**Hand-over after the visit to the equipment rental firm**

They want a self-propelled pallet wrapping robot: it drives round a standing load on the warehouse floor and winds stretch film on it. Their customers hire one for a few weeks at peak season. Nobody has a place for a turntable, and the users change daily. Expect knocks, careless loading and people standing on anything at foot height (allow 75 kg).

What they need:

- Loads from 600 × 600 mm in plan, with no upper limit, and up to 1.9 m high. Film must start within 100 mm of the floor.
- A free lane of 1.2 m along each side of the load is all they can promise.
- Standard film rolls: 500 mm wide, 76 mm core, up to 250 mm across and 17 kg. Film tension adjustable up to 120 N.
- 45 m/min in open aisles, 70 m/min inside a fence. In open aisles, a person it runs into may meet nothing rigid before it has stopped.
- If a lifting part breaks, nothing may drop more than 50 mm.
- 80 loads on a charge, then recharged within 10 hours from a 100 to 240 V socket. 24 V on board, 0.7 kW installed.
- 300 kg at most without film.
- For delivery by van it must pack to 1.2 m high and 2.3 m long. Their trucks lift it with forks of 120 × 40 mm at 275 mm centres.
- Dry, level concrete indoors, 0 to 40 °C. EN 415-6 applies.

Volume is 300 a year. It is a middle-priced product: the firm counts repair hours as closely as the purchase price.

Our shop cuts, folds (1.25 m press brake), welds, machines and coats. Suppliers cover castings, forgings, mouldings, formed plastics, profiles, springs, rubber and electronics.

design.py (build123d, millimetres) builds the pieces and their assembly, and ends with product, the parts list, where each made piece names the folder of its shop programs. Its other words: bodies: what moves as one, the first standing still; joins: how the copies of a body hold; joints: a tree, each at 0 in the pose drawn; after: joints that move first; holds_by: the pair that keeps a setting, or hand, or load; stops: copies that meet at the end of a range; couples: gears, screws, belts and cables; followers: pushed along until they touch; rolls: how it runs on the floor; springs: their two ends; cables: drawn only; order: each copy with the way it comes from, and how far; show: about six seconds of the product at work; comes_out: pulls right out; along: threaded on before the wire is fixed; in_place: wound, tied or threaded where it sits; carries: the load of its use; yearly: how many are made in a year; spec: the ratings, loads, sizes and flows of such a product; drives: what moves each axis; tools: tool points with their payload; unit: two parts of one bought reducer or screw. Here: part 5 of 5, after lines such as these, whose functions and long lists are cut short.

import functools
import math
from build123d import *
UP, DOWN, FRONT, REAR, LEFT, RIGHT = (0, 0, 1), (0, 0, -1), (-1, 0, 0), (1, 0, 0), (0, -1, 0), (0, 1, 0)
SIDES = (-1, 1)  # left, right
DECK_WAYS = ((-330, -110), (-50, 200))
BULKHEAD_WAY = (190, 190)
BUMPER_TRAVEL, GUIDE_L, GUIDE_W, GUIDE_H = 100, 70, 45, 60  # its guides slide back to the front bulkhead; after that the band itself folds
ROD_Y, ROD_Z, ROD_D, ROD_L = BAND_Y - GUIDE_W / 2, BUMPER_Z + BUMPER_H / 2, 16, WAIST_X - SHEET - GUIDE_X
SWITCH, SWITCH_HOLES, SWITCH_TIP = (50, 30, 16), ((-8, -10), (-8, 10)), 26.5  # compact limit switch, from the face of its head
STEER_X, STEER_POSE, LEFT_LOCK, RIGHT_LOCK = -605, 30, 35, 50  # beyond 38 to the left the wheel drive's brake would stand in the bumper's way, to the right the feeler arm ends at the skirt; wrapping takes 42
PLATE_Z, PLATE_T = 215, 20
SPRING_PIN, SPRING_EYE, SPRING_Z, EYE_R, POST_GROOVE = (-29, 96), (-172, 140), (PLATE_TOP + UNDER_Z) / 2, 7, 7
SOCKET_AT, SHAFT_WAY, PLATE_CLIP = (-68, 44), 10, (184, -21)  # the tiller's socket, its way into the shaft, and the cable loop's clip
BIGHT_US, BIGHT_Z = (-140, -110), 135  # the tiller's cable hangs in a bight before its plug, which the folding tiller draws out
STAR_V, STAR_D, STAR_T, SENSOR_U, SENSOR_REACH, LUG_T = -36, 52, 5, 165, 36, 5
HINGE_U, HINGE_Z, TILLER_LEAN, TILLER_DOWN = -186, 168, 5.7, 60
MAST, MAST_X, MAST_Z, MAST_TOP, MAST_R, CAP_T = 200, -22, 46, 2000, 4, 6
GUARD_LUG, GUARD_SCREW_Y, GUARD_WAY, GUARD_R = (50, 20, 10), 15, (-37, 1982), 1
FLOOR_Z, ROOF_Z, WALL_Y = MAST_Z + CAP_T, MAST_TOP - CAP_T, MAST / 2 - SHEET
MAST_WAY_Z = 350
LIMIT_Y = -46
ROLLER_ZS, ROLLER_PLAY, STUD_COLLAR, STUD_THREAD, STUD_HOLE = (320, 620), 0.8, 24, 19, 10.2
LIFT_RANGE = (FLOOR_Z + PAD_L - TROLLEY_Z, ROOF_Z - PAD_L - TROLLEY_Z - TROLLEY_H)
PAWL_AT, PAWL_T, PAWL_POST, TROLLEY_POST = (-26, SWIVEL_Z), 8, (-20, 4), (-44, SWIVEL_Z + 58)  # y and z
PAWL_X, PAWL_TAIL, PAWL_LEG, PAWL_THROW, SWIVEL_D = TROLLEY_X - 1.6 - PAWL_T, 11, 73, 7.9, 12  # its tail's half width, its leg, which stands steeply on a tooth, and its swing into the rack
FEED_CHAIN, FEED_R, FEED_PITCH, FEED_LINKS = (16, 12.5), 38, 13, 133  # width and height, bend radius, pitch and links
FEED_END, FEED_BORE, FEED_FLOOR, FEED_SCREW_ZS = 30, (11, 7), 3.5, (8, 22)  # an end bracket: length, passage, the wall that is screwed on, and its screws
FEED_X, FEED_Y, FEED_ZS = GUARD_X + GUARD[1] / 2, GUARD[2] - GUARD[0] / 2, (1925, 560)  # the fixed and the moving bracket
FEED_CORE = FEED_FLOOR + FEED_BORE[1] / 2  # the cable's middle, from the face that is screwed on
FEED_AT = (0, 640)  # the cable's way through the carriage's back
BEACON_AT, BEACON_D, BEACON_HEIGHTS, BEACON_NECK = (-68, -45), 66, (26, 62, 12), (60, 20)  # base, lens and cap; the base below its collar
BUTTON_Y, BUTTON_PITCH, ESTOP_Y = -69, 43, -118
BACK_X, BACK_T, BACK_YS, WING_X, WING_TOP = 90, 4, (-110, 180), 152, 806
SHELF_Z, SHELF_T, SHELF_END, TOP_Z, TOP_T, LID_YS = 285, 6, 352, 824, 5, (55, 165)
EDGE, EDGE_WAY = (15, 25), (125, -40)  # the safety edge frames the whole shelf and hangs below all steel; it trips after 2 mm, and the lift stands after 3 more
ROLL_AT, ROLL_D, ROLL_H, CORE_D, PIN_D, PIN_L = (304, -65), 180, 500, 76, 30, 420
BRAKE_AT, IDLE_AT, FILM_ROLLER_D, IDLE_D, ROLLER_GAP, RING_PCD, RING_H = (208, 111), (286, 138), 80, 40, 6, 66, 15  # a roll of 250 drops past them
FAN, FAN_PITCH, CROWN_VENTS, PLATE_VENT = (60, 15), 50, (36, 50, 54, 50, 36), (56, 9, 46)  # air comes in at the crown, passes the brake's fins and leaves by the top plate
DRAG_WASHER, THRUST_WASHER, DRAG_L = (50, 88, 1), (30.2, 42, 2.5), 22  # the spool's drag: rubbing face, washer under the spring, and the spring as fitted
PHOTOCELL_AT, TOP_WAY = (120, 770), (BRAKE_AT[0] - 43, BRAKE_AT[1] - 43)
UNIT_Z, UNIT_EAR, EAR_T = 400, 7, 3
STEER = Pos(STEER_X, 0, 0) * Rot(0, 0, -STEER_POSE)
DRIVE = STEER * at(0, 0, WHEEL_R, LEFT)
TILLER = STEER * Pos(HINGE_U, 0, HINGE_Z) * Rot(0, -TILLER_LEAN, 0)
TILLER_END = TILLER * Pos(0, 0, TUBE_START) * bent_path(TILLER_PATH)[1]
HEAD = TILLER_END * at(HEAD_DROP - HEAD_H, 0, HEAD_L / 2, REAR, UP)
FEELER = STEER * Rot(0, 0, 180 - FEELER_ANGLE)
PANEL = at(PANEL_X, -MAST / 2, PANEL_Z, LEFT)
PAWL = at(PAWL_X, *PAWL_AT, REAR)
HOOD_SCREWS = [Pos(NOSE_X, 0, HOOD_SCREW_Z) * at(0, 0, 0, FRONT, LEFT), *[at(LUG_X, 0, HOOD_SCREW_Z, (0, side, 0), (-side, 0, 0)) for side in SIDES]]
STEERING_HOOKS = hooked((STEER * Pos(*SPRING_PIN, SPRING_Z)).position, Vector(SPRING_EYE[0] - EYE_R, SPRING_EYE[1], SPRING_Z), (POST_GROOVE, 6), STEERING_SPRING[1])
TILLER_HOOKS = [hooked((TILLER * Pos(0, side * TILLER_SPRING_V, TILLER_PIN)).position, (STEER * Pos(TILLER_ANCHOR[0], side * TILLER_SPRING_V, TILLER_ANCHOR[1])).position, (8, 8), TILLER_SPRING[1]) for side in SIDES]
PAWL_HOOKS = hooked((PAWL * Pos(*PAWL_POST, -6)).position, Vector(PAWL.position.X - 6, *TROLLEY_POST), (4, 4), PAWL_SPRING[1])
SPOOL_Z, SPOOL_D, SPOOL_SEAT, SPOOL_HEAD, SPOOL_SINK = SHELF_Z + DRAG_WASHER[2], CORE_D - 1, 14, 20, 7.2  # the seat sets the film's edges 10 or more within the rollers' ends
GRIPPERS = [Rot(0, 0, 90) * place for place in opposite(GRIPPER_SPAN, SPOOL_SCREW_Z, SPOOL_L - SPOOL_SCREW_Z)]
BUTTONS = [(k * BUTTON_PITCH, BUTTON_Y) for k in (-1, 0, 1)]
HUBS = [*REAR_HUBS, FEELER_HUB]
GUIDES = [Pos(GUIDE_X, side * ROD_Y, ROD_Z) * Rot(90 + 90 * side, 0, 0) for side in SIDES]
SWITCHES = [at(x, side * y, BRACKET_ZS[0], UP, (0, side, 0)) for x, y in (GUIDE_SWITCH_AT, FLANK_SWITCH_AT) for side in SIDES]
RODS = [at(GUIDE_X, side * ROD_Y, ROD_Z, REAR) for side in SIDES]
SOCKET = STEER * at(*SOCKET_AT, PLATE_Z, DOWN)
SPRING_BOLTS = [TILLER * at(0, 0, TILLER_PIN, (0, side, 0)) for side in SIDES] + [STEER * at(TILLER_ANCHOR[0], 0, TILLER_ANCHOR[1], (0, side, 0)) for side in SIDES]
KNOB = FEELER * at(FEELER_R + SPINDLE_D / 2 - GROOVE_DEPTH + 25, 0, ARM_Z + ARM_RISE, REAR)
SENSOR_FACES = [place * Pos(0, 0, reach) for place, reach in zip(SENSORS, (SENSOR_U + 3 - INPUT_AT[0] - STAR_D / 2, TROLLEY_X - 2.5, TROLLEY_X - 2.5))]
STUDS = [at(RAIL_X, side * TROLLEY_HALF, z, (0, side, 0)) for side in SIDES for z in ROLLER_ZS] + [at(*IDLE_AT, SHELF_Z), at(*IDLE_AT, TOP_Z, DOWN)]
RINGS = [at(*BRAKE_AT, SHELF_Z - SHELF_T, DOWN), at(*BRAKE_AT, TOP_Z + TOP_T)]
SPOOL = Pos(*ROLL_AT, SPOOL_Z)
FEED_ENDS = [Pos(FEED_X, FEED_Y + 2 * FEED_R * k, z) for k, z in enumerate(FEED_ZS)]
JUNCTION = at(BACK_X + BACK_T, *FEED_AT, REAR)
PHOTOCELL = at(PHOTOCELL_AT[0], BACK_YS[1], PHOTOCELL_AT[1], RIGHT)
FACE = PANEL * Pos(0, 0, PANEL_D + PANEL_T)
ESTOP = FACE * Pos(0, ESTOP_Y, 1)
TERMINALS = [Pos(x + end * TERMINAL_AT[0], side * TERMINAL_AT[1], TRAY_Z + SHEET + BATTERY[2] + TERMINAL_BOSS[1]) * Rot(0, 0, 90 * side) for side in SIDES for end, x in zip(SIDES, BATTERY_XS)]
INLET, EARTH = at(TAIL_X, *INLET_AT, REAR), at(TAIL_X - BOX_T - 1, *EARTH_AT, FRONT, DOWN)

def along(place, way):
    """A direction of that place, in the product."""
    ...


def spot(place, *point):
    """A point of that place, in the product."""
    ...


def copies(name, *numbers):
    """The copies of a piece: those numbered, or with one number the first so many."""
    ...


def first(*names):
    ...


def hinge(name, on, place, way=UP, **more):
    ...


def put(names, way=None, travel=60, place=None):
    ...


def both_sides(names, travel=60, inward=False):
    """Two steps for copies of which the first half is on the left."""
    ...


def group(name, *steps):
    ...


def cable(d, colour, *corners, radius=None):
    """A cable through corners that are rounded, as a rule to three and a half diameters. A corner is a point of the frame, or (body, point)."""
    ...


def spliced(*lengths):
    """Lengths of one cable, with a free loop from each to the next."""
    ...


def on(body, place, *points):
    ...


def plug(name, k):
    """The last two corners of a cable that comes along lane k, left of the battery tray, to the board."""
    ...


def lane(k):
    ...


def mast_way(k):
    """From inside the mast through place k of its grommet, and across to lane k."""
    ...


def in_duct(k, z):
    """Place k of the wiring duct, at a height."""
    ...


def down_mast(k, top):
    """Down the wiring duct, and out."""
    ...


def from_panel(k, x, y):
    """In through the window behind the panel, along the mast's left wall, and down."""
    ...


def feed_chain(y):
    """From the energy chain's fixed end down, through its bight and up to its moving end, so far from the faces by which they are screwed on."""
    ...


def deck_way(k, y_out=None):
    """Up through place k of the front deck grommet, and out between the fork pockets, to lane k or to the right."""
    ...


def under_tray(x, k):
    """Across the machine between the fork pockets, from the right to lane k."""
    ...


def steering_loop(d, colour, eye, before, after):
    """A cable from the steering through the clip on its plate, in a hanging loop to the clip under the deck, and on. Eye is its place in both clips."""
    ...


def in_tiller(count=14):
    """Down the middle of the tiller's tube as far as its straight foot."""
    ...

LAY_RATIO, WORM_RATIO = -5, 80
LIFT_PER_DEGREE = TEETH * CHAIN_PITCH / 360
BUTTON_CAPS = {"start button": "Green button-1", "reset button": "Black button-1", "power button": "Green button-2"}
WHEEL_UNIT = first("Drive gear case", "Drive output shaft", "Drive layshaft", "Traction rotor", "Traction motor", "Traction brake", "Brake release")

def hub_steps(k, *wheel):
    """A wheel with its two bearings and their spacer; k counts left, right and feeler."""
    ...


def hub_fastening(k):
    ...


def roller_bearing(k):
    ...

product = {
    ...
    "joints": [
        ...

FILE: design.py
        *[hinge(f"guide roller {k}", "lift", place * Pos(0, 0, STUD_COLLAR + 4)) for k, place in enumerate(STUDS[:4], 1)],
        # The chain's pull, 230 N or more against the spring's 60, holds it on its stop; with the chain broken it swings into the rack. The swivel, which the chain keeps upright, swings with it here
        hinge("pawl", "lift", PAWL * Pos(0, 0, PAWL_T / 2), range=[-PAWL_THROW, 0], holds_by="load"),
        *[hinge(name, "lift", Pos(*place, (SHELF_Z + TOP_Z) / 2)) for name, place in (("brake roller", BRAKE_AT), ("idle roller", IDLE_AT), ("spool", ROLL_AT))],
        {"name": "stop button", "type": "slide", "on": "frame", "moves": "stop button", "at": spot(ESTOP, 0, 0, 11), "axis": RIGHT, "range": [0, 5]},
        *[{"name": name, "type": "slide", "on": "frame", "moves": name, "at": spot(FACE, *place), "axis": RIGHT, "range": [0, 2.5]} for name, place in zip(BUTTON_CAPS, BUTTONS)],
    ],
    "stops": [
        {"joint": "steering", "at": STEER_POSE - RIGHT_LOCK, "between": ["Feeler arm-1", "Steering buffer-2"]},
        {"joint": "steering", "at": STEER_POSE + LEFT_LOCK, "between": ["Steering buffer-1", "Stop post-1"]},
        {"joint": "tiller", "at": 0, "between": ["Tiller tube-1", "Tiller pad-1"]}, {"joint": "tiller", "at": TILLER_DOWN, "between": ["Tiller foot-1", "Tiller stop pin-1"]},
        {"joint": "bumper", "at": 0, "between": ["Bumper guide-1", "Left bumper bracket-1"]}, {"joint": "bumper", "at": BUMPER_TRAVEL, "between": ["Bumper guide-1", "Front bulkhead-1"]},
        *[{"joint": "lift", "at": end, "between": ["Trolley-1", f"Lift buffer-{k}"]} for k, end in enumerate(LIFT_RANGE, 1)],
        {"joint": "pawl", "at": 0, "between": ["Arrester pawl-1", "Pawl stop-1"]}, {"joint": "pawl", "at": -PAWL_THROW, "between": ["Arrester pawl-1", "Arrester rack-1"]},
    ],
    "couples": [
        {"follows": "layshaft", "drive": "traction", "ratio": LAY_RATIO, "between": ["Drive layshaft-1", "Drive output shaft-1"], "unit": True},
        {"follows": "traction rotor", "drive": "layshaft", "ratio": LAY_RATIO, "between": ["Traction rotor-1", "Drive layshaft-1"], "unit": True},
        {"follows": "lift sprocket", "drive": "lift", "ratio": round(1 / LIFT_PER_DEGREE, 4), "between": ["Drive sprocket-1", "Chain anchor-1"], "belt": "Lift chain-1"},
        {"follows": "top sprocket", "drive": "lift sprocket", "between": ["Top sprocket-1", "Drive sprocket-1"], "belt": "Lift chain-1"},
        {"follows": "lift rotor", "drive": "lift sprocket", "ratio": WORM_RATIO, "between": ["Lift rotor-1", "Worm wheel-1"], "unit": True},
    ],
    # The guides start at 23 N. Within 5 mm their cams force the switches open, with 2 mm of lift to spare, and keep them so to the end of the stroke.
    # A push of under 60 N does it; with the band's flattening, the nose has then given 25 mm at most.
    "followers": [{"joint": f"plunger {k}", "between": [f"Bumper switch plunger-{k}", f"Bumper cam-{k}"], "toward": -1} for k in (1, 2)],
    # Traction: 1.34 N m x 25 at 90% gives 30 N m and 128 rpm, 80 m/min. Lift: 0.73 N m x 80 at 40% on the 49 mm sprocket gives 950 N and 5 m/min.
    # The driver's speed limit is sealed at 45 m/min, from which it stands in 124 mm: 25 to trip, 19 in 25 ms of delay and 80 of braking. From 80 m/min it takes 315, so the limit is raised only in a fenced lane.
    "drives": [
        {"joint": "traction", "by": ["Traction motor-1", "Traction rotor-1"], "rated": 30, "peak": 60, "speed": 768, "brake": True},
        {"joint": "lift", "by": ["Lift motor-1", "Lift rotor-1"], "rated": 900, "peak": 1800, "speed": 82, "brake": True},
    ],
    "tools": [{"on": "Spool foot-1", "at": [*ROLL_AT, SPOOL_Z + SPOOL_SEAT + ROLL_H / 2], "payload_kg": 17}],
    "rolls": {"along": FRONT, "wheels": [["left wheel", "Rear tyre-1"], ["right wheel", "Rear tyre-2"]]},
    "springs": [
        *[{"copy": f"Bumper spring-{k}", "from": ["bumper", spot(place, 0, 0, GUIDE_L)], "to": ["frame", spot(place, 0, 0, ROD_L)]} for k, place in enumerate(RODS, 1)],
        {"copy": "Drag spring-1", "from": ["lift", spot(SPOOL, 0, 0, PIN_L + 1 - DRAG_L)], "to": ["lift", spot(SPOOL, 0, 0, PIN_L + 1)]},
        *[{"copy": copy, "from": [start, spot(Pos(hooks[0]))], "to": [end, spot(Pos(hooks[1]))]} for copy, start, end, hooks in (
            ("Steering spring-1", "steering", "frame", STEERING_HOOKS), ("Tiller spring-1", "tiller", "steering", TILLER_HOOKS[0]),
            ("Tiller spring-2", "tiller", "steering", TILLER_HOOKS[1]), ("Pawl spring-1", "pawl", "lift", PAWL_HOOKS))],
    ],
    # Rails
    #   24 V battery: two 12 V 100 Ah batteries in series, 60 A fuse, key isolator; 10 mm2.
    #   24 V drives: behind the contactor. Traction driver, 25 A and 60 A peak, on 10 mm2; lift driver, 15 A and 30 A peak, on 4 mm2 behind a 30 A fuse.
    #   24 V control: from the contactor's inlet through a 5 A fuse to the board, 3 A at most. The power button wakes a high-side switch, which the controller holds on, and drops
    #     at the next press, when idle, or on a low battery. Behind it lie screen, sensors, encoder, fan, beacon, brakes and safety relay.
    #   5 V logic: step-down converter on the board, 0.2 A.
    #   100 to 240 V mains: fused inlet to the charger only, 12 A out through a 15 A fuse to the battery; the chassis is earthed, and a contact locks the drives out while it is plugged in.
    # Outputs of the board, each a MOSFET with a freewheel diode, on the plug of that name: wheel brake 0.8 A and lift brake 0.4 A (through a suppressor, so that they close at once),
    #   film brake 0.8 A (pulsed, in the carriage cable, which feeds its fan too) and beacon 0.13 A. Both drivers take speed and direction from their plugs, the screen RS-485.
    # Inputs: wheel pulses, lift encoder, lower and upper limit, two tiller buttons, three panel buttons, charger, relay, and the yaw sensor,
    #   which counts the laps and stops the cycle if the robot turns on the spot, as it does when the feeler has lost the load.
    # Stop circuit: mushroom, each side's two bumper switches in series, and the safety edge have two channels and an input of their own on the safety relay; none passes the board. The edge's channels
    #   switch plus and minus, so a short in the carriage cable trips it. The relay drops the brakes' supply and the contactor, whose mirror contact it watches, and shuts off both drivers' torque.
    # Release: with the bumper pressed, holding the tiller's reverse button lets it creep backward; with the edge pressed, holding the black button raises the carriage.
    #   The relay blocks the other direction at the driver, and nothing overrides the mushroom.
    "cables": [
        # Power
        cable(8, "black", *on("frame", TERMINALS[0], (26, 0, 4.5), (62, 0, 4.5)), *on("frame", TERMINALS[1], (62, 0, 4.5), (26, 0, 4.5))),
        cable(8, "red", *on("frame", TERMINALS[3], (26, 0, 4.5), (62, 0, 4.5)), (-212, 240, 490), (-212, 240, 425), (-212, 202, 425)),
        cable(8, "red", (-212, 202, 375), (-212, 240, 375), (-56, 194, 375), (-56, 194, 220), (-56, 210, 128), (-10, 222, 128), (35, 222, 128)),
        cable(8, "red", (35, 222, 152), (-10, 222, 152), (-44, 206, 152), (-44, 206, 340), (-160, 272, 340), (-262, 272, 375), (-262, 232, 375)),
        cable(8, "red", (-262, 232, 425), (-262, 268, 425), (-340, 250, 490), (-450, 200, 490), (-450, 200, 440)),
        cable(8, "black", *on("frame", TERMINALS[2], (26, 0, 4.5), (65, 0, 4.5)), (-520, 200, 480), (-520, 200, 440)),
        cable(5, "red", (-275, 232, 405), (-275, 257, 405), (-326, 232, 465), (-326, 195, 465), (-326, 195, 440)),
        cable(5, "red", (-326, 200, 360), (-326, 200, 340), (-364, 200, 340), (-364, 200, 360)),
        cable(5, "black", (-440, 186, 440), (-440, 186, 462), (-400, 186, 462), (-400, 186, 440)),
        cable(5, "red", (-250, 204, 360), (-250, 204, 338), (-300, 204, 338), (-300, 204, 360)),
        cable(4, "red", (-300, 195, 360), *under_tray(-300, 0), (-300, -lane(0), 465), (-470, -lane(0), 465), *plug("supply", 0)),
        cable(4, "black", (-500, 195, 360), (-500, 195, 338), (-390, 195, 338), *under_tray(-390, 1), *plug("supply", 1)),
        # Charging
        cable(7, "black", spot(INLET, 0, 2, -32), spot(INLET, 0, 2, -85), (-30, 160, 200), (-70, 160, 195), (-100, *BULKHEAD_WAY), (-165, *BULKHEAD_WAY), (-215, 180, 150), (-215, 130, 150)),
        cable(2.5, "green", spot(INLET, 0, 6.6, -32), spot(INLET, 0, 6.6, -76), (8, 190, 185), spot(EARTH, 40, 0, 3), spot(EARTH, 20, 0, 3)),
        cable(5, "red", (-202, -90, 175), (-202, -197, 190), (-275, -197, 190), *deck_way(0, 191), (-319, 191, 360)),
        cable(5, "red", (-314, 190, 440), (-314, 190, 470), (-220, 190, 470), (-220, 190, 440)),
        cable(5, "black", (-215, -90, 175), (-215, -183, 190), (-275, -183, 190), *deck_way(1, 212)[:3], (-330, 212, 330), (-535, 205, 330), (-535, 205, 360)),
        cable(4, "grey", (-227, -90, 182), (-227, -190, 198), (-271, -190, 198), *deck_way(6), *plug("charger", 6)),
        # Drivers and stop circuit
        cable(4, "grey", (-440, 186, 360), (-440, 186, 330), (-382, 195, 330), *under_tray(-382, 2), *plug("traction", 2)),
        cable(4, "grey", (-375, 195, 360), *under_tray(-375, 3), *plug("lift", 3)),
        cable(4, "grey", (-335, -196, 430), (-335, -lane(0), 430), *plug("relay", 0)),
        cable(4, "grey", (-315, -185, 360), (-315, -185, 308), (-302, 215, 308), (-302, 215, 342), (-272, 215, 342), (-272, 215, 360)),
        cable(4, "yellow", (-303, -185, 360), (-303, -185, 312), (-394, 200, 312), (-394, 200, 360)),
        cable(4, "yellow", (-415, 200, 360), (-415, 200, 336), (-460, 200, 336), (-460, 200, 360)),
        *[cable(4, "yellow", *on("frame", flank, (-SWITCH[0], 0, 8), (-SWITCH[0] - 24, 0, 8)), *on("frame", guide, (-SWITCH[0] - 24, side * 70, 8), (-SWITCH[0] - 24, side * 6, 8), (-SWITCH[0], side * 6, 8)))
          for guide, flank, side in zip(SWITCHES, SWITCHES[2:], SIDES)],
        *[cable(4, "yellow", *on("frame", place, (-SWITCH[0], -side * 6, 8), (-SWITCH[0] - 24, -side * 6, 8)), *across, (-262, y, 92), (-262, y, 225), *deck_way(k), (x, -lane(k), 375), (x, -196, 375))
          for place, side, across, k, x, y in zip(SWITCHES, SIDES, ([], [(-262, 150, 92)]), (5, 2), (-325, -335), (-150, -70))],
        cable(4, "grey", (-210, -192, UNIT_Z), (-210, -lane(5), UNIT_Z), *plug("yaw", 5)),
        cable(4, "yellow", spot(PANEL, 0, ESTOP_Y, -4), *from_panel(0, 0, ESTOP_Y), (-255, -lane(0), 375), (-255, -196, 375)),
        # Steering: motor, brake and pulse sensor hang in a loop between two clips; the tiller's cable is plugged in beside its cheek, runs over the plate, away from the tyre, and twists in the hollow shaft
        steering_loop(9, "#8a3a2c", (-3, 0), [(150, 76, 201)], [(DECK_WAYS[0][0], DECK_WAYS[0][1] - 3, 234), (*DECK_WAYS[0], 303), (-345, 250, 303), (-450, 258, 385), (-450, 217, 385)]),
        steering_loop(4, "black", (4.2, -2.7), [(155, 228, 179), (175, 228, 179), (172, 60, 200)], [*deck_way(3), *plug("wheel brake", 3)]),
        steering_loop(4, "black", (4.2, 2.7), [(191, STAR_V, 179), (207, STAR_V, 179), (207, 0, 172), (165, 0, 172)], [*deck_way(4), *plug("pulse", 4)]),
        spliced(cable(4, "black", *on("tiller", HEAD, (12, -15, 28), (-12, -4, 26)), *on("tiller", TILLER, *in_tiller(), (0, 0, 185), (8, 0, 145), (8, 0, 56))),
                cable(4, "black", *on("steering", STEER, (-162, 13, 198), (-159, 28, 196), (BIGHT_US[0], 40, 190), *[(u, SOCKET_AT[1], BIGHT_Z) for u in BIGHT_US]), *on("steering", SOCKET, (-42, 0, 26), (-24, 0, 26)))),
        spliced(cable(4, "black", *on("steering", STEER, (*SOCKET_AT, PLATE_Z + 10), (*SOCKET_AT, SPRING_Z), (-40, 0, SPRING_Z), (0, 0, SPRING_Z), (0, 0, 280)), radius=12.5),
                cable(4, "black", (STEER_X, 0, 350), (STEER_X, 0, 390), (STEER_X, -130, 390), (-555, -lane(0), 380), *plug("tiller", 0))),
        *[cable(1.5, "black", *on("tiller", HEAD, (21, -5.5, z), (21, 5.5, z))) for z in (26, 30)],
        # Mast
        cable(7, "black", (-80.5, 23.5, 200), (-100, 4, 200), (-92, 0, MAST_WAY_Z), (-160, 0, MAST_WAY_Z), (-160, 182, 328), (-352, 182, 328), (-352, 182, 360)),
        cable(4, "black", (-76, 28, 314), (-92, 12, 314), *mast_way(7), *plug("lift brake", 7)),
        cable(4, "black", spot(SENSOR_FACES[1], 0, 0, -50), (-114, LIMIT_Y, FLOOR_Z + SENSOR_REACH), (-114, LIMIT_Y, 280), *mast_way(5), *plug("lower limit", 5)),
        cable(4, "black", (-72, 31, 336), *mast_way(6), *plug("encoder", 6)),
        cable(4, "black", spot(SENSOR_FACES[2], 0, 0, -50), (in_duct(3, 0)[0], -LIMIT_Y, ROOF_Z - SENSOR_REACH), *down_mast(3, ROOF_Z - SENSOR_REACH), *plug("upper limit", 3)),
        cable(4, "black", (*BEACON_AT, MAST_TOP), (*BEACON_AT, MAST_TOP - 30), *down_mast(4, MAST_TOP - 30), *plug("beacon", 4)),
        cable(5, "grey", *on("frame", PANEL, (-22, -34, 24), (-22, -85, 24)), *from_panel(2, -22, -85), *plug("screen", 2)),
        cable(4, "grey", spot(PANEL, 0, BUTTON_Y, 12), *from_panel(1, 0, BUTTON_Y), *plug("buttons", 1)),
        *[cable(1.5, "grey", *on("frame", PANEL, *[(side * x, BUTTON_Y + y, z) for x, z in ((BUTTON_PITCH, 12), (BUTTON_PITCH, 5.5), (5, 5.5), (5, 12))])) for side in SIDES for y in (-3, 3)],
        # Carriage: its cable starts at the safety relay, where four cores go on to the board; up the wiring duct, under the cap into the guard, and through the energy chain, whose end brackets grip it;
        cable(4, "black", (-255, -196, 430), (-255, -lane(8), 430), *plug("carriage", 8)),
        spliced(cable(4.5, "black", (-245, -196, 415), (-245, -lane(8), 415), *down_mast(8, GUARD_WAY[1])[::-1], (FEED_X, *GUARD_WAY), spot(FEED_ENDS[0], 0, FEED_CORE, FEED_END), radius=14),
                cable(4.5, "black", *feed_chain(FEED_CORE), radius=FEED_R - 0.5),
                cable(4.5, "black", *on("lift", FEED_ENDS[1], (0, FEED_CORE, FEED_END), (0, FEED_CORE, FEED_AT[1] - FEED_ZS[1])), *on("lift", Pos(), (FEED_X, *FEED_AT), (BACK_X + BACK_T, *FEED_AT)), radius=14)),
        {**cable(FEED_CHAIN[1], "black", *feed_chain(FEED_CHAIN[1] / 2), radius=FEED_R - 0.5), "finish": "black plastic"},
        cable(4, "black", *on("lift", JUNCTION, (28, -10, 16), (106, -10, 16)), *on("lift", PHOTOCELL, (0, 0, -75), (0, 0, -45))),
        cable(4, "black", *on("lift", JUNCTION, (28, 12, 16), (50, 12, 16), (50, 137, 16)), *on("lift", Pos(), (*TOP_WAY, 778), (*TOP_WAY, 870), (BRAKE_AT[0] - 32.5, BRAKE_AT[1] - 32.5, 870))),
        *[cable(1.5, colour, *on("lift", RINGS[1], (-36, y, RING_H + 44), (-40, y, 82), (-FAN[0] / 2, y, 82))) for colour, y in (("red", -8), ("black", -10))],
        cable(4, "yellow", *on("lift", Pos(), (BACK_X + EDGE[0], EDGE_WAY[1], 262), (*EDGE_WAY, 262), (*EDGE_WAY, 330)), *on("lift", JUNCTION, (-16, -238, 16), (-16, -30, 16))),
    ],
    # Screws without a lock nut go in with medium threadlocker; the steering bearings are greased.
    "order": [
        put("Deck-1"), put(first("Front bulkhead", "Rear bulkhead", "Stop post", "Buffer post"), DOWN, 240), put(copies("Mast cheek", 2), REAR, 220), put(first("Left wheel box", "Right wheel box"), DOWN, 260),
        *both_sides(first("Left skirt", "Right skirt"), 80), put(copies("Anti-tip foot", 2), REAR), put([*first("Front fork pocket", "Rear fork pocket"), *copies("Hood lug", 3)], UP), put(copies("Deck rib", 2), UP), put("Battery tray-1", UP),
        *both_sides(copies("Strap nut", 4), 20, True), put([*copies("Unit nut", 4), *copies("Board standoff", 4)], RIGHT, 20), put(copies("Unit nut", *range(5, 15)), LEFT, 20),
        put(copies("Deck grommet", 2), DOWN, 20), put(copies("Wall grommet", 2), FRONT, 20),
        *[group(f"guide {k}", put(f"Bumper guide-{k}"), put(f"Guide bush-{k}", REAR, 80), put(f"Bumper cam-{k}", RIGHT, 20, place), put(copies("Cam screw", 2 * k - 1, 2 * k), RIGHT, 30, place)) for k, place in enumerate(GUIDES, 1)],

        group("bumper",
              put("Bumper band-1"), *both_sides(["@guide 1", "@guide 2"], 40, True), *both_sides(copies("Band washer", 8)), *both_sides(copies("Band screw", 8)),
              put(copies("Bumper rod", 2), REAR, 100), {"put": first("Left bumper bracket", "Right bumper bracket"), "path": [[-45, 0, 0], [0, 0, 120]]}, put(copies("Rod screw", 1, 3), FRONT, 30),
              put(copies("Bumper spring", 2), REAR, 240), *[put([f"Bumper switch-{k}", f"Bumper switch plunger-{k}"], FRONT, 20, place) for k, place in enumerate(SWITCHES, 1)], put(copies("Switch screw", 8), UP, 30)),
        put("@bumper", FRONT, 320), *both_sides(copies("Guide screw", 8)), put(copies("Rod screw", 2, 4), REAR, 20),
        *both_sides(copies("Stub axle", 2)), *both_sides(copies("Axle washer", 2), 40, True), *both_sides(copies("Axle nut", 2), 40, True),
        *[step for k in (1, 2) for step in (group(f"wheel {k}", *hub_steps(k, f"Rear tyre-{k}", f"Rear wheel centre-{k}")), put(f"@wheel {k}", UP, 80, HUBS[k - 1]), *hub_fastening(k))],
        put("Charger-1", DOWN, 200), put(copies("Charger screw", 4), FRONT), put("Mains inlet-1", REAR), put(copies("Inlet screw", 2), REAR),
        put("Isolator-1", REAR), put(copies("Isolator screw", 2), REAR), put(first("Inlet boot", "Isolator boot"), FRONT, 45),
        put("Earth washer-1", DOWN, 240), put("Earth lug-1", DOWN, 240), put("Earth screw-1", FRONT, 20),
        put("Eye nut-1", FRONT, 20), put("Eye bolt-1", FRONT, 40), put("Eye nut-2", REAR, 30), put("Cable clip-2", DOWN), put("Clip screw-2", DOWN),
        *[{"put": [copy], "path": [[0, 0, -35], [-220, 120, 0]]} for copy in ("Steering buffer-2", "Post washer-1", "Deck buffer bolt-1")],
        group("steering bearings", put("Steering housing-1"), put("Housing circlip-1", DOWN), put("Housing circlip-2", UP), put(["Steering bearing cup-1", "Steering bearing cone-1"], DOWN),
              put(["Steering bearing cup-2", "Steering bearing cone-2"], UP), put("Steering seal-1", DOWN)),
        put("@steering bearings", UP), put(copies("Housing screw", 6), DOWN),
        group("steering",
              put("Steering plate-1"), put("Steering shaft-1", UP), put("Sensor bracket-1", DOWN), put("Tiller cheek-1", LEFT, 30, STEER), put("Tiller stop pin-1", RIGHT, 20, STEER), put("Latch cheek-1", RIGHT, 15, STEER),
              put("Tiller pad-1", FRONT, 40, STEER), put("Steering buffer-1", UP), put("Buffer sleeve-1", UP), put(first("Buffer washer", "Steering spring post"), UP), put("Plate buffer bolt-1", UP),
              put(first("Tiller socket", "Cable clip"), DOWN), put("Clip screw-1", DOWN), put(first("Tiller latch", "Tiller latch pin"), RIGHT, 20, STEER),
              group("wheel drive", put(WHEEL_UNIT), put("Wheel key-1", REAR, 10, DRIVE), put(first("Drive wheel hub", "Drive tyre"), UP, 80, DRIVE), put(first("Wheel washer", "Pulse star"), UP, 30, DRIVE),
                    put(first("Wheel screw", "Star washer"), UP, 40, DRIVE), put("Star screw-1", UP, 30, DRIVE)),
              put("@wheel drive", DOWN, 80), put(copies("Drive screw", 4), UP), put("Inductive sensor-1", REAR, 50, STEER), put("Sensor nut-1", REAR, 40, STEER),
              group("tiller foot", put("Tiller foot-1"), put("Tiller bush-1", LEFT, 20, STEER), put("Tiller bush-2", RIGHT, 20, STEER)), put("@tiller foot", FRONT, 60, STEER),
              put("Hinge washer-1", RIGHT, 10, STEER), put("Hinge screw-1", RIGHT, 55, STEER), put("Hinge nut washer-1", LEFT, 30, STEER), put("Hinge nut-1", LEFT, 30, STEER),
              *[step for k, bolt in enumerate([*copies("Tiller spring bolt", 2), *copies("Spring anchor bolt", 2)], 1) for step in (
                  group(f"spring pin {k}", put(bolt), put(f"Spring bolt nut-{k}", DOWN, 20, SPRING_BOLTS[k - 1])),
                  {"put": [f"@spring pin {k}"], "path": [along(SPRING_BOLTS[k - 1], (0, 0, 12)), [0, 0, 100]]})],
              put("Tiller spring-1", LEFT, 40, STEER), put("Tiller spring-2", UP, 60)),
        put("@steering", DOWN, 260), put("Steering nut-1", UP), put("Steering spring-1", DOWN, 10),
        group("feeler arm", put("Feeler arm-1"), put(["Feeler flange-1", "Feeler leg-1"], DOWN), put("Feeler block-1", REAR, 30, FEELER)),
        put("@feeler arm", REAR, 300, FEELER), put(copies("Arm screw", 3), DOWN),
        group("mast",
              put("Mast-1"), put(copies("Mast pad", 6), UP, 2000), put(copies("Mast rail", 2), UP, 2000), put("Arrester rack-1", UP, 2000), *both_sides(copies("Mast boss", 8), 20),
              group("mast floor", put("Mast floor-1"), put(["Sensor bracket-2", "Guard lug-1"], UP)), put("@mast floor", DOWN, 120),
              put("Wall grommet-3", FRONT, 20), put("Inductive sensor-2", REAR, 60), put("Sensor nut-2", FRONT, 40), put("Wiring duct-1", REAR, 220),
              group("lift drive", put(first("Worm gear case", "Worm wheel", "Lift rotor", "Lift motor", "Lift brake", "Lift encoder")), put("Sprocket key-1", REAR, 10), put("Drive sprocket-1", LEFT, 40), put("Sprocket set screw-1", REAR, 20)),
              {"put": ["@lift drive"], "path": [[0, 0, 120], [0, -31, 0], [250, 0, 0]]}, put(copies("Gearmotor screw", 4), DOWN), put("Lift buffer-1", UP), put("Lift buffer screw-1", DOWN),
              group("trolley",
                    put("Trolley-1"), put(["Chain anchor-1", *copies("Carriage nut", 4)], FRONT, 20),
                    *both_sides(copies("Roller stud", 4)), *both_sides(copies("Stud nut", 4), 25, True),
                    *[step for k in range(1, 5) for step in (group(f"guide roller {k}", put(f"Guide roller-{k}"), put(roller_bearing(k), DOWN, 20, STUDS[k - 1])), put(f"@guide roller {k}", UP, 30, STUDS[k - 1]))],
                    *both_sides(copies("Roller circlip", 4), 20), put(["Pawl washer-1", "Pawl stop-1", "Post lock nut-2"], FRONT), put("Trolley post-1", FRONT),
                    group("pawl", put("Arrester pawl-1"), put("Chain swivel-1", REAR), put("Post lock nut-1", FRONT), put("Pawl post-1", FRONT)),
                    put("@pawl", FRONT), put("Pawl screw-1", FRONT), put(copies("Pawl nut", 2), REAR), put("Pawl spring-1", FRONT)),
              put("@trolley", UP, 1750),
              group("mast head",
                    put("Mast cap-1"), put(["Sensor bracket-3", "Guard lug-2"], DOWN), put("Inductive sensor-3", REAR), put("Sensor nut-3", FRONT), put("Lift buffer-2", DOWN), put("Lift buffer screw-2", UP),
                    put(first("Beacon base", "Beacon lens", "Beacon cap"), UP), put(copies("Beacon washer", 2), DOWN, 20), put(copies("Beacon screw", 2), DOWN, 20),
                    put(copies("Tension bolt", 2), UP), put(copies("Tension nut", 2), DOWN),
                    group("top sprocket", put("Tension fork-1"), put(first("Top sprocket", "Top sprocket bearing"), DOWN), put(copies("Sprocket spacer", 2), DOWN), put("Sprocket axle-1", LEFT, 90), put("Sprocket axle nut-1", RIGHT)),
                    put("@top sprocket", DOWN)),
              put("@mast head", UP, 120), put(copies("Cap screw", 4), UP), {"put": ["Lift chain-1"], "in_place": "threaded"}),
        # The mast comes in on a hoist and hangs by its upper bolts first; the shims slide in over the slack bolts, which are then tightened.
        put("@mast", REAR, 250), *both_sides(copies("Mast washer", 6), 20), *both_sides(copies("Mast bolt", 6), 30), put(copies("Lock shim", 2), REAR, 210), put(copies("Pivot shim", 2), REAR, 100),
        group("panel housing", put("Panel housing-1"), put(copies("Panel standoff", 4), RIGHT)), put("@panel housing", LEFT), put(copies("Panel screw", 4), LEFT),
        {"put": copies("Panel nut", 4), "path": [[0, 60, 0], [200, 0, 0]]},
        group("chain guard", put("Chain guard-1"), put("Guard grommet-1", FRONT, 20), put("Energy chain bracket-1", RIGHT, 30), put(copies("Fixed end screw", 2), LEFT, 20)),
        put("@chain guard", REAR), put(copies("Guard screw", 4), REAR),
        group("carriage frame",
              put("Carriage back-1"), put("Roll shelf-1", REAR), put("Feed lug-1", FRONT), put("Safety edge-1", DOWN), put("Shelf gland-1", UP), put("Energy chain bracket-2", RIGHT, 20), put(copies("Moving end screw", 2), LEFT, 20)),
        # The energy chain, which came in with the guard, is clipped to the moving bracket; that passes the guard's mouth and slides behind its lip.
        {"put": ["@carriage frame"], "path": [[0, -10, 0], [60, 0, 0]]}, put(copies("Carriage screw", 4), REAR),
        put("Junction box-1", REAR), put(copies("Junction screw", 2), REAR), put("Photocell nut-2", LEFT, 20), put("Photocell-1", LEFT), put("Photocell nut-1", RIGHT),
        group("lower bearing", put("Bearing ring-1"), put(["Journal bearing inner-1", "Journal bearing outer-1"], UP)), put("@lower bearing", DOWN), put(copies("Ring screw", 3), DOWN),
        put(["Roller stud-5", "Drag washer-1"], UP), put("Roll pin-1", UP), put(["Stud nut-5", "Pin washer-1"], DOWN), put("Pin bolt-1", DOWN),
        group("brake roller", put("Brake roller tube-1"), put("Lower journal-1", DOWN), put("Upper journal-1", UP), put("Brake roller sleeve-1", UP, 600)), put("@brake roller", UP),
        group("idle roller", put("Idle roller tube-1"), put("Idle roller plug-1", DOWN), put("Idle roller plug-2", UP), put(roller_bearing(5), DOWN), put(roller_bearing(6), UP)), put("@idle roller", UP),
        group("carriage top", put("Carriage top-1"), put("Brake gland-1", DOWN, 20), put("Roller stud-6", DOWN), put("Stud nut-6", UP)), put("@carriage top", UP, 80), put(copies("Top screw", 3), UP),
        {"put": copies("Top nut", 3), "path": [[0, 0, -20], [0, -120, 0], [200, 0, 0]]},
        group("upper bearing", put("Bearing ring-2"), put(["Journal bearing inner-2", "Journal bearing outer-2"], DOWN)), put("@upper bearing", UP, 80),
        put("Brake key-1", REAR, 10), put(first("Film brake", "Film brake rotor"), UP), put(copies("Brake screw", 3), UP, 80),
        group("brake cover", put("Brake cover-1"), put("Brake fan-1", DOWN, 100), put(copies("Fan screw", 4), UP, 30), put(copies("Fan nut", 4), DOWN, 80)), put("@brake cover", UP, 100), put(copies("Cover screw", 3), DOWN, 100),
        group("spool", put("Spool tube-1"), put("Spool foot-1", DOWN), put("Spool head-1", UP), put(copies("Spool screw", 1, 3), LEFT), put(copies("Spool screw", 2, 4), RIGHT),
              *[put([f"Core gripper-{k}", f"Core gripper ball-{k}"], UP, 20, place) for k, place in enumerate(GRIPPERS, 1)]),
        put("@spool", UP, 440), put("Thrust washer-1", UP), put("Drag spring-1", UP), put("Axle cap-4", UP), put("Axle screw-4", UP),
        group("panel face", put("Panel face-1"), put(first("Touch screen case", "Touch screen frame", "Touch screen glass"), LEFT), put(copies("Screen screw", 4), RIGHT),
              *[put([f"Push button body-{k}", cap], LEFT) for k, cap in enumerate(BUTTON_CAPS.values(), 1)], put(copies("Push button nut", 3), RIGHT),
              put("Stop legend-1", LEFT), put(first("Stop button body", "Stop button head"), LEFT), put("Stop button nut-1", RIGHT), put("Stop button contacts-1", RIGHT)),
        put("@panel face", LEFT), put(copies("Face screw", 4), LEFT),
        put(first("Safety relay", "Yaw sensor", "Control board"), LEFT), put([*copies("Board screw", 4), *copies("Unit screw", 4)], LEFT),
        put(first("Traction driver", "Lift driver", "Branch fuses", "Contactor", "Main fuse"), RIGHT), put(copies("Unit screw", *range(5, 15)), RIGHT),
        put(copies("Battery", 2), UP, 240), put(copies("Battery strap", 2), UP, 90), *both_sides(copies("Strap screw", 4)),
        # Each terminal is covered before the next is touched, and the pack's minus comes last.
        *[put(copy, UP) for k, boot in ((4, "Plus boot-2"), (1, "Plus boot-1"), (2, "Minus boot-1"), (3, "Minus boot-2")) for copy in (f"Battery lug-{k}", f"Terminal bolt-{k}", boot)],
        {"put": ["Hood-1"], "path": [[0, 0, 55], [-110, 0, 0], [0, 0, 260], [-700, 0, 0]]},
        *[put(f"{name}-{k}", UP, 20, place) for k, place in enumerate(HOOD_SCREWS, 1) for name in ("Hood washer", "Hood screw")],
        group("tiller",
              put("Tiller tube-1"), put("Tiller head-1", UP, 40, TILLER_END), put("Tiller grip-1", LEFT, 40, STEER), put("Tiller grip-2", RIGHT, 40, STEER),
              {"put": ["Tiller grommet-1"], "path": [along(HEAD, (10, 0, 0)), along(HEAD, (0, 0, 40))]}, put(copies("Head standoff", 2), DOWN, 60, HEAD),
              *[put([f"Drive button body-{k}", f"Drive button-{k}"], DOWN, 50, HEAD) for k in (1, 2)], put(copies("Drive button nut", 2), UP, 60, HEAD),
              put("Tiller head cover-1", UP, 30, HEAD), put(copies("Head screw", 2), UP, 30, HEAD)),
        put("@tiller", UP, 90, TILLER), put(copies("Tiller washer", 2), LEFT, 20, STEER), put(copies("Tiller screw", 2), LEFT, 50, STEER),
        put(copies("Tiller washer", 3, 4), RIGHT, 20, STEER), put(copies("Tiller nut", 2), RIGHT, 20, STEER),
        {"put": ["Tiller plug-1"], "path": [[0, 0, -10], along(STEER, (-260, 230, 0))]},
        group("feeler", group("feeler wheel", *hub_steps(3, "Feeler tyre-1", "Feeler rim-1")), put("@feeler wheel"), put("Feeler spindle-1", UP, 80), *hub_fastening(3)),
        put("@feeler", DOWN, 110), put("Star knob-1", UP, 40, KNOB), put(first("Film core", "Film roll"), UP, 440),
    ],
    "show": [
        {"light": True, "seconds": 0.4},
        {"move": {"steering": STEER_POSE}, "seconds": 0.8},
        {"move": {"roll": 900, "traction": -516, "lift": LIFT_RANGE[1], "spool": 570, "brake roller": -1290, "idle roller": 2580, "feeler wheel": -300}, "seconds": 3, "steady": True},
        {"move": {"steering": STEER_POSE - 42, "spool": 760, "brake roller": -1720, "idle roller": 3440, "feeler wheel": -400}, "seconds": 1},
        {"move": {"steering": 0, "lift": 0, "spool": 1080, "brake roller": -2440, "idle roller": 4880, "tiller": 35}, "seconds": 2},
        {"move": {"tiller": 0}, "seconds": 0.6},
    ],
    "carries": [{"on": ["Spool foot-1"], "newtons": 170}],
    "spec": {"grams": 250000, "volts": 24, "watts": 700,
             "work": [{"drive": "lift", "by": "motor", "out": "lift", "travel": LIFT_RANGE[1] - LIFT_RANGE[0], "newtons": 170, "rated": 900}]},
}
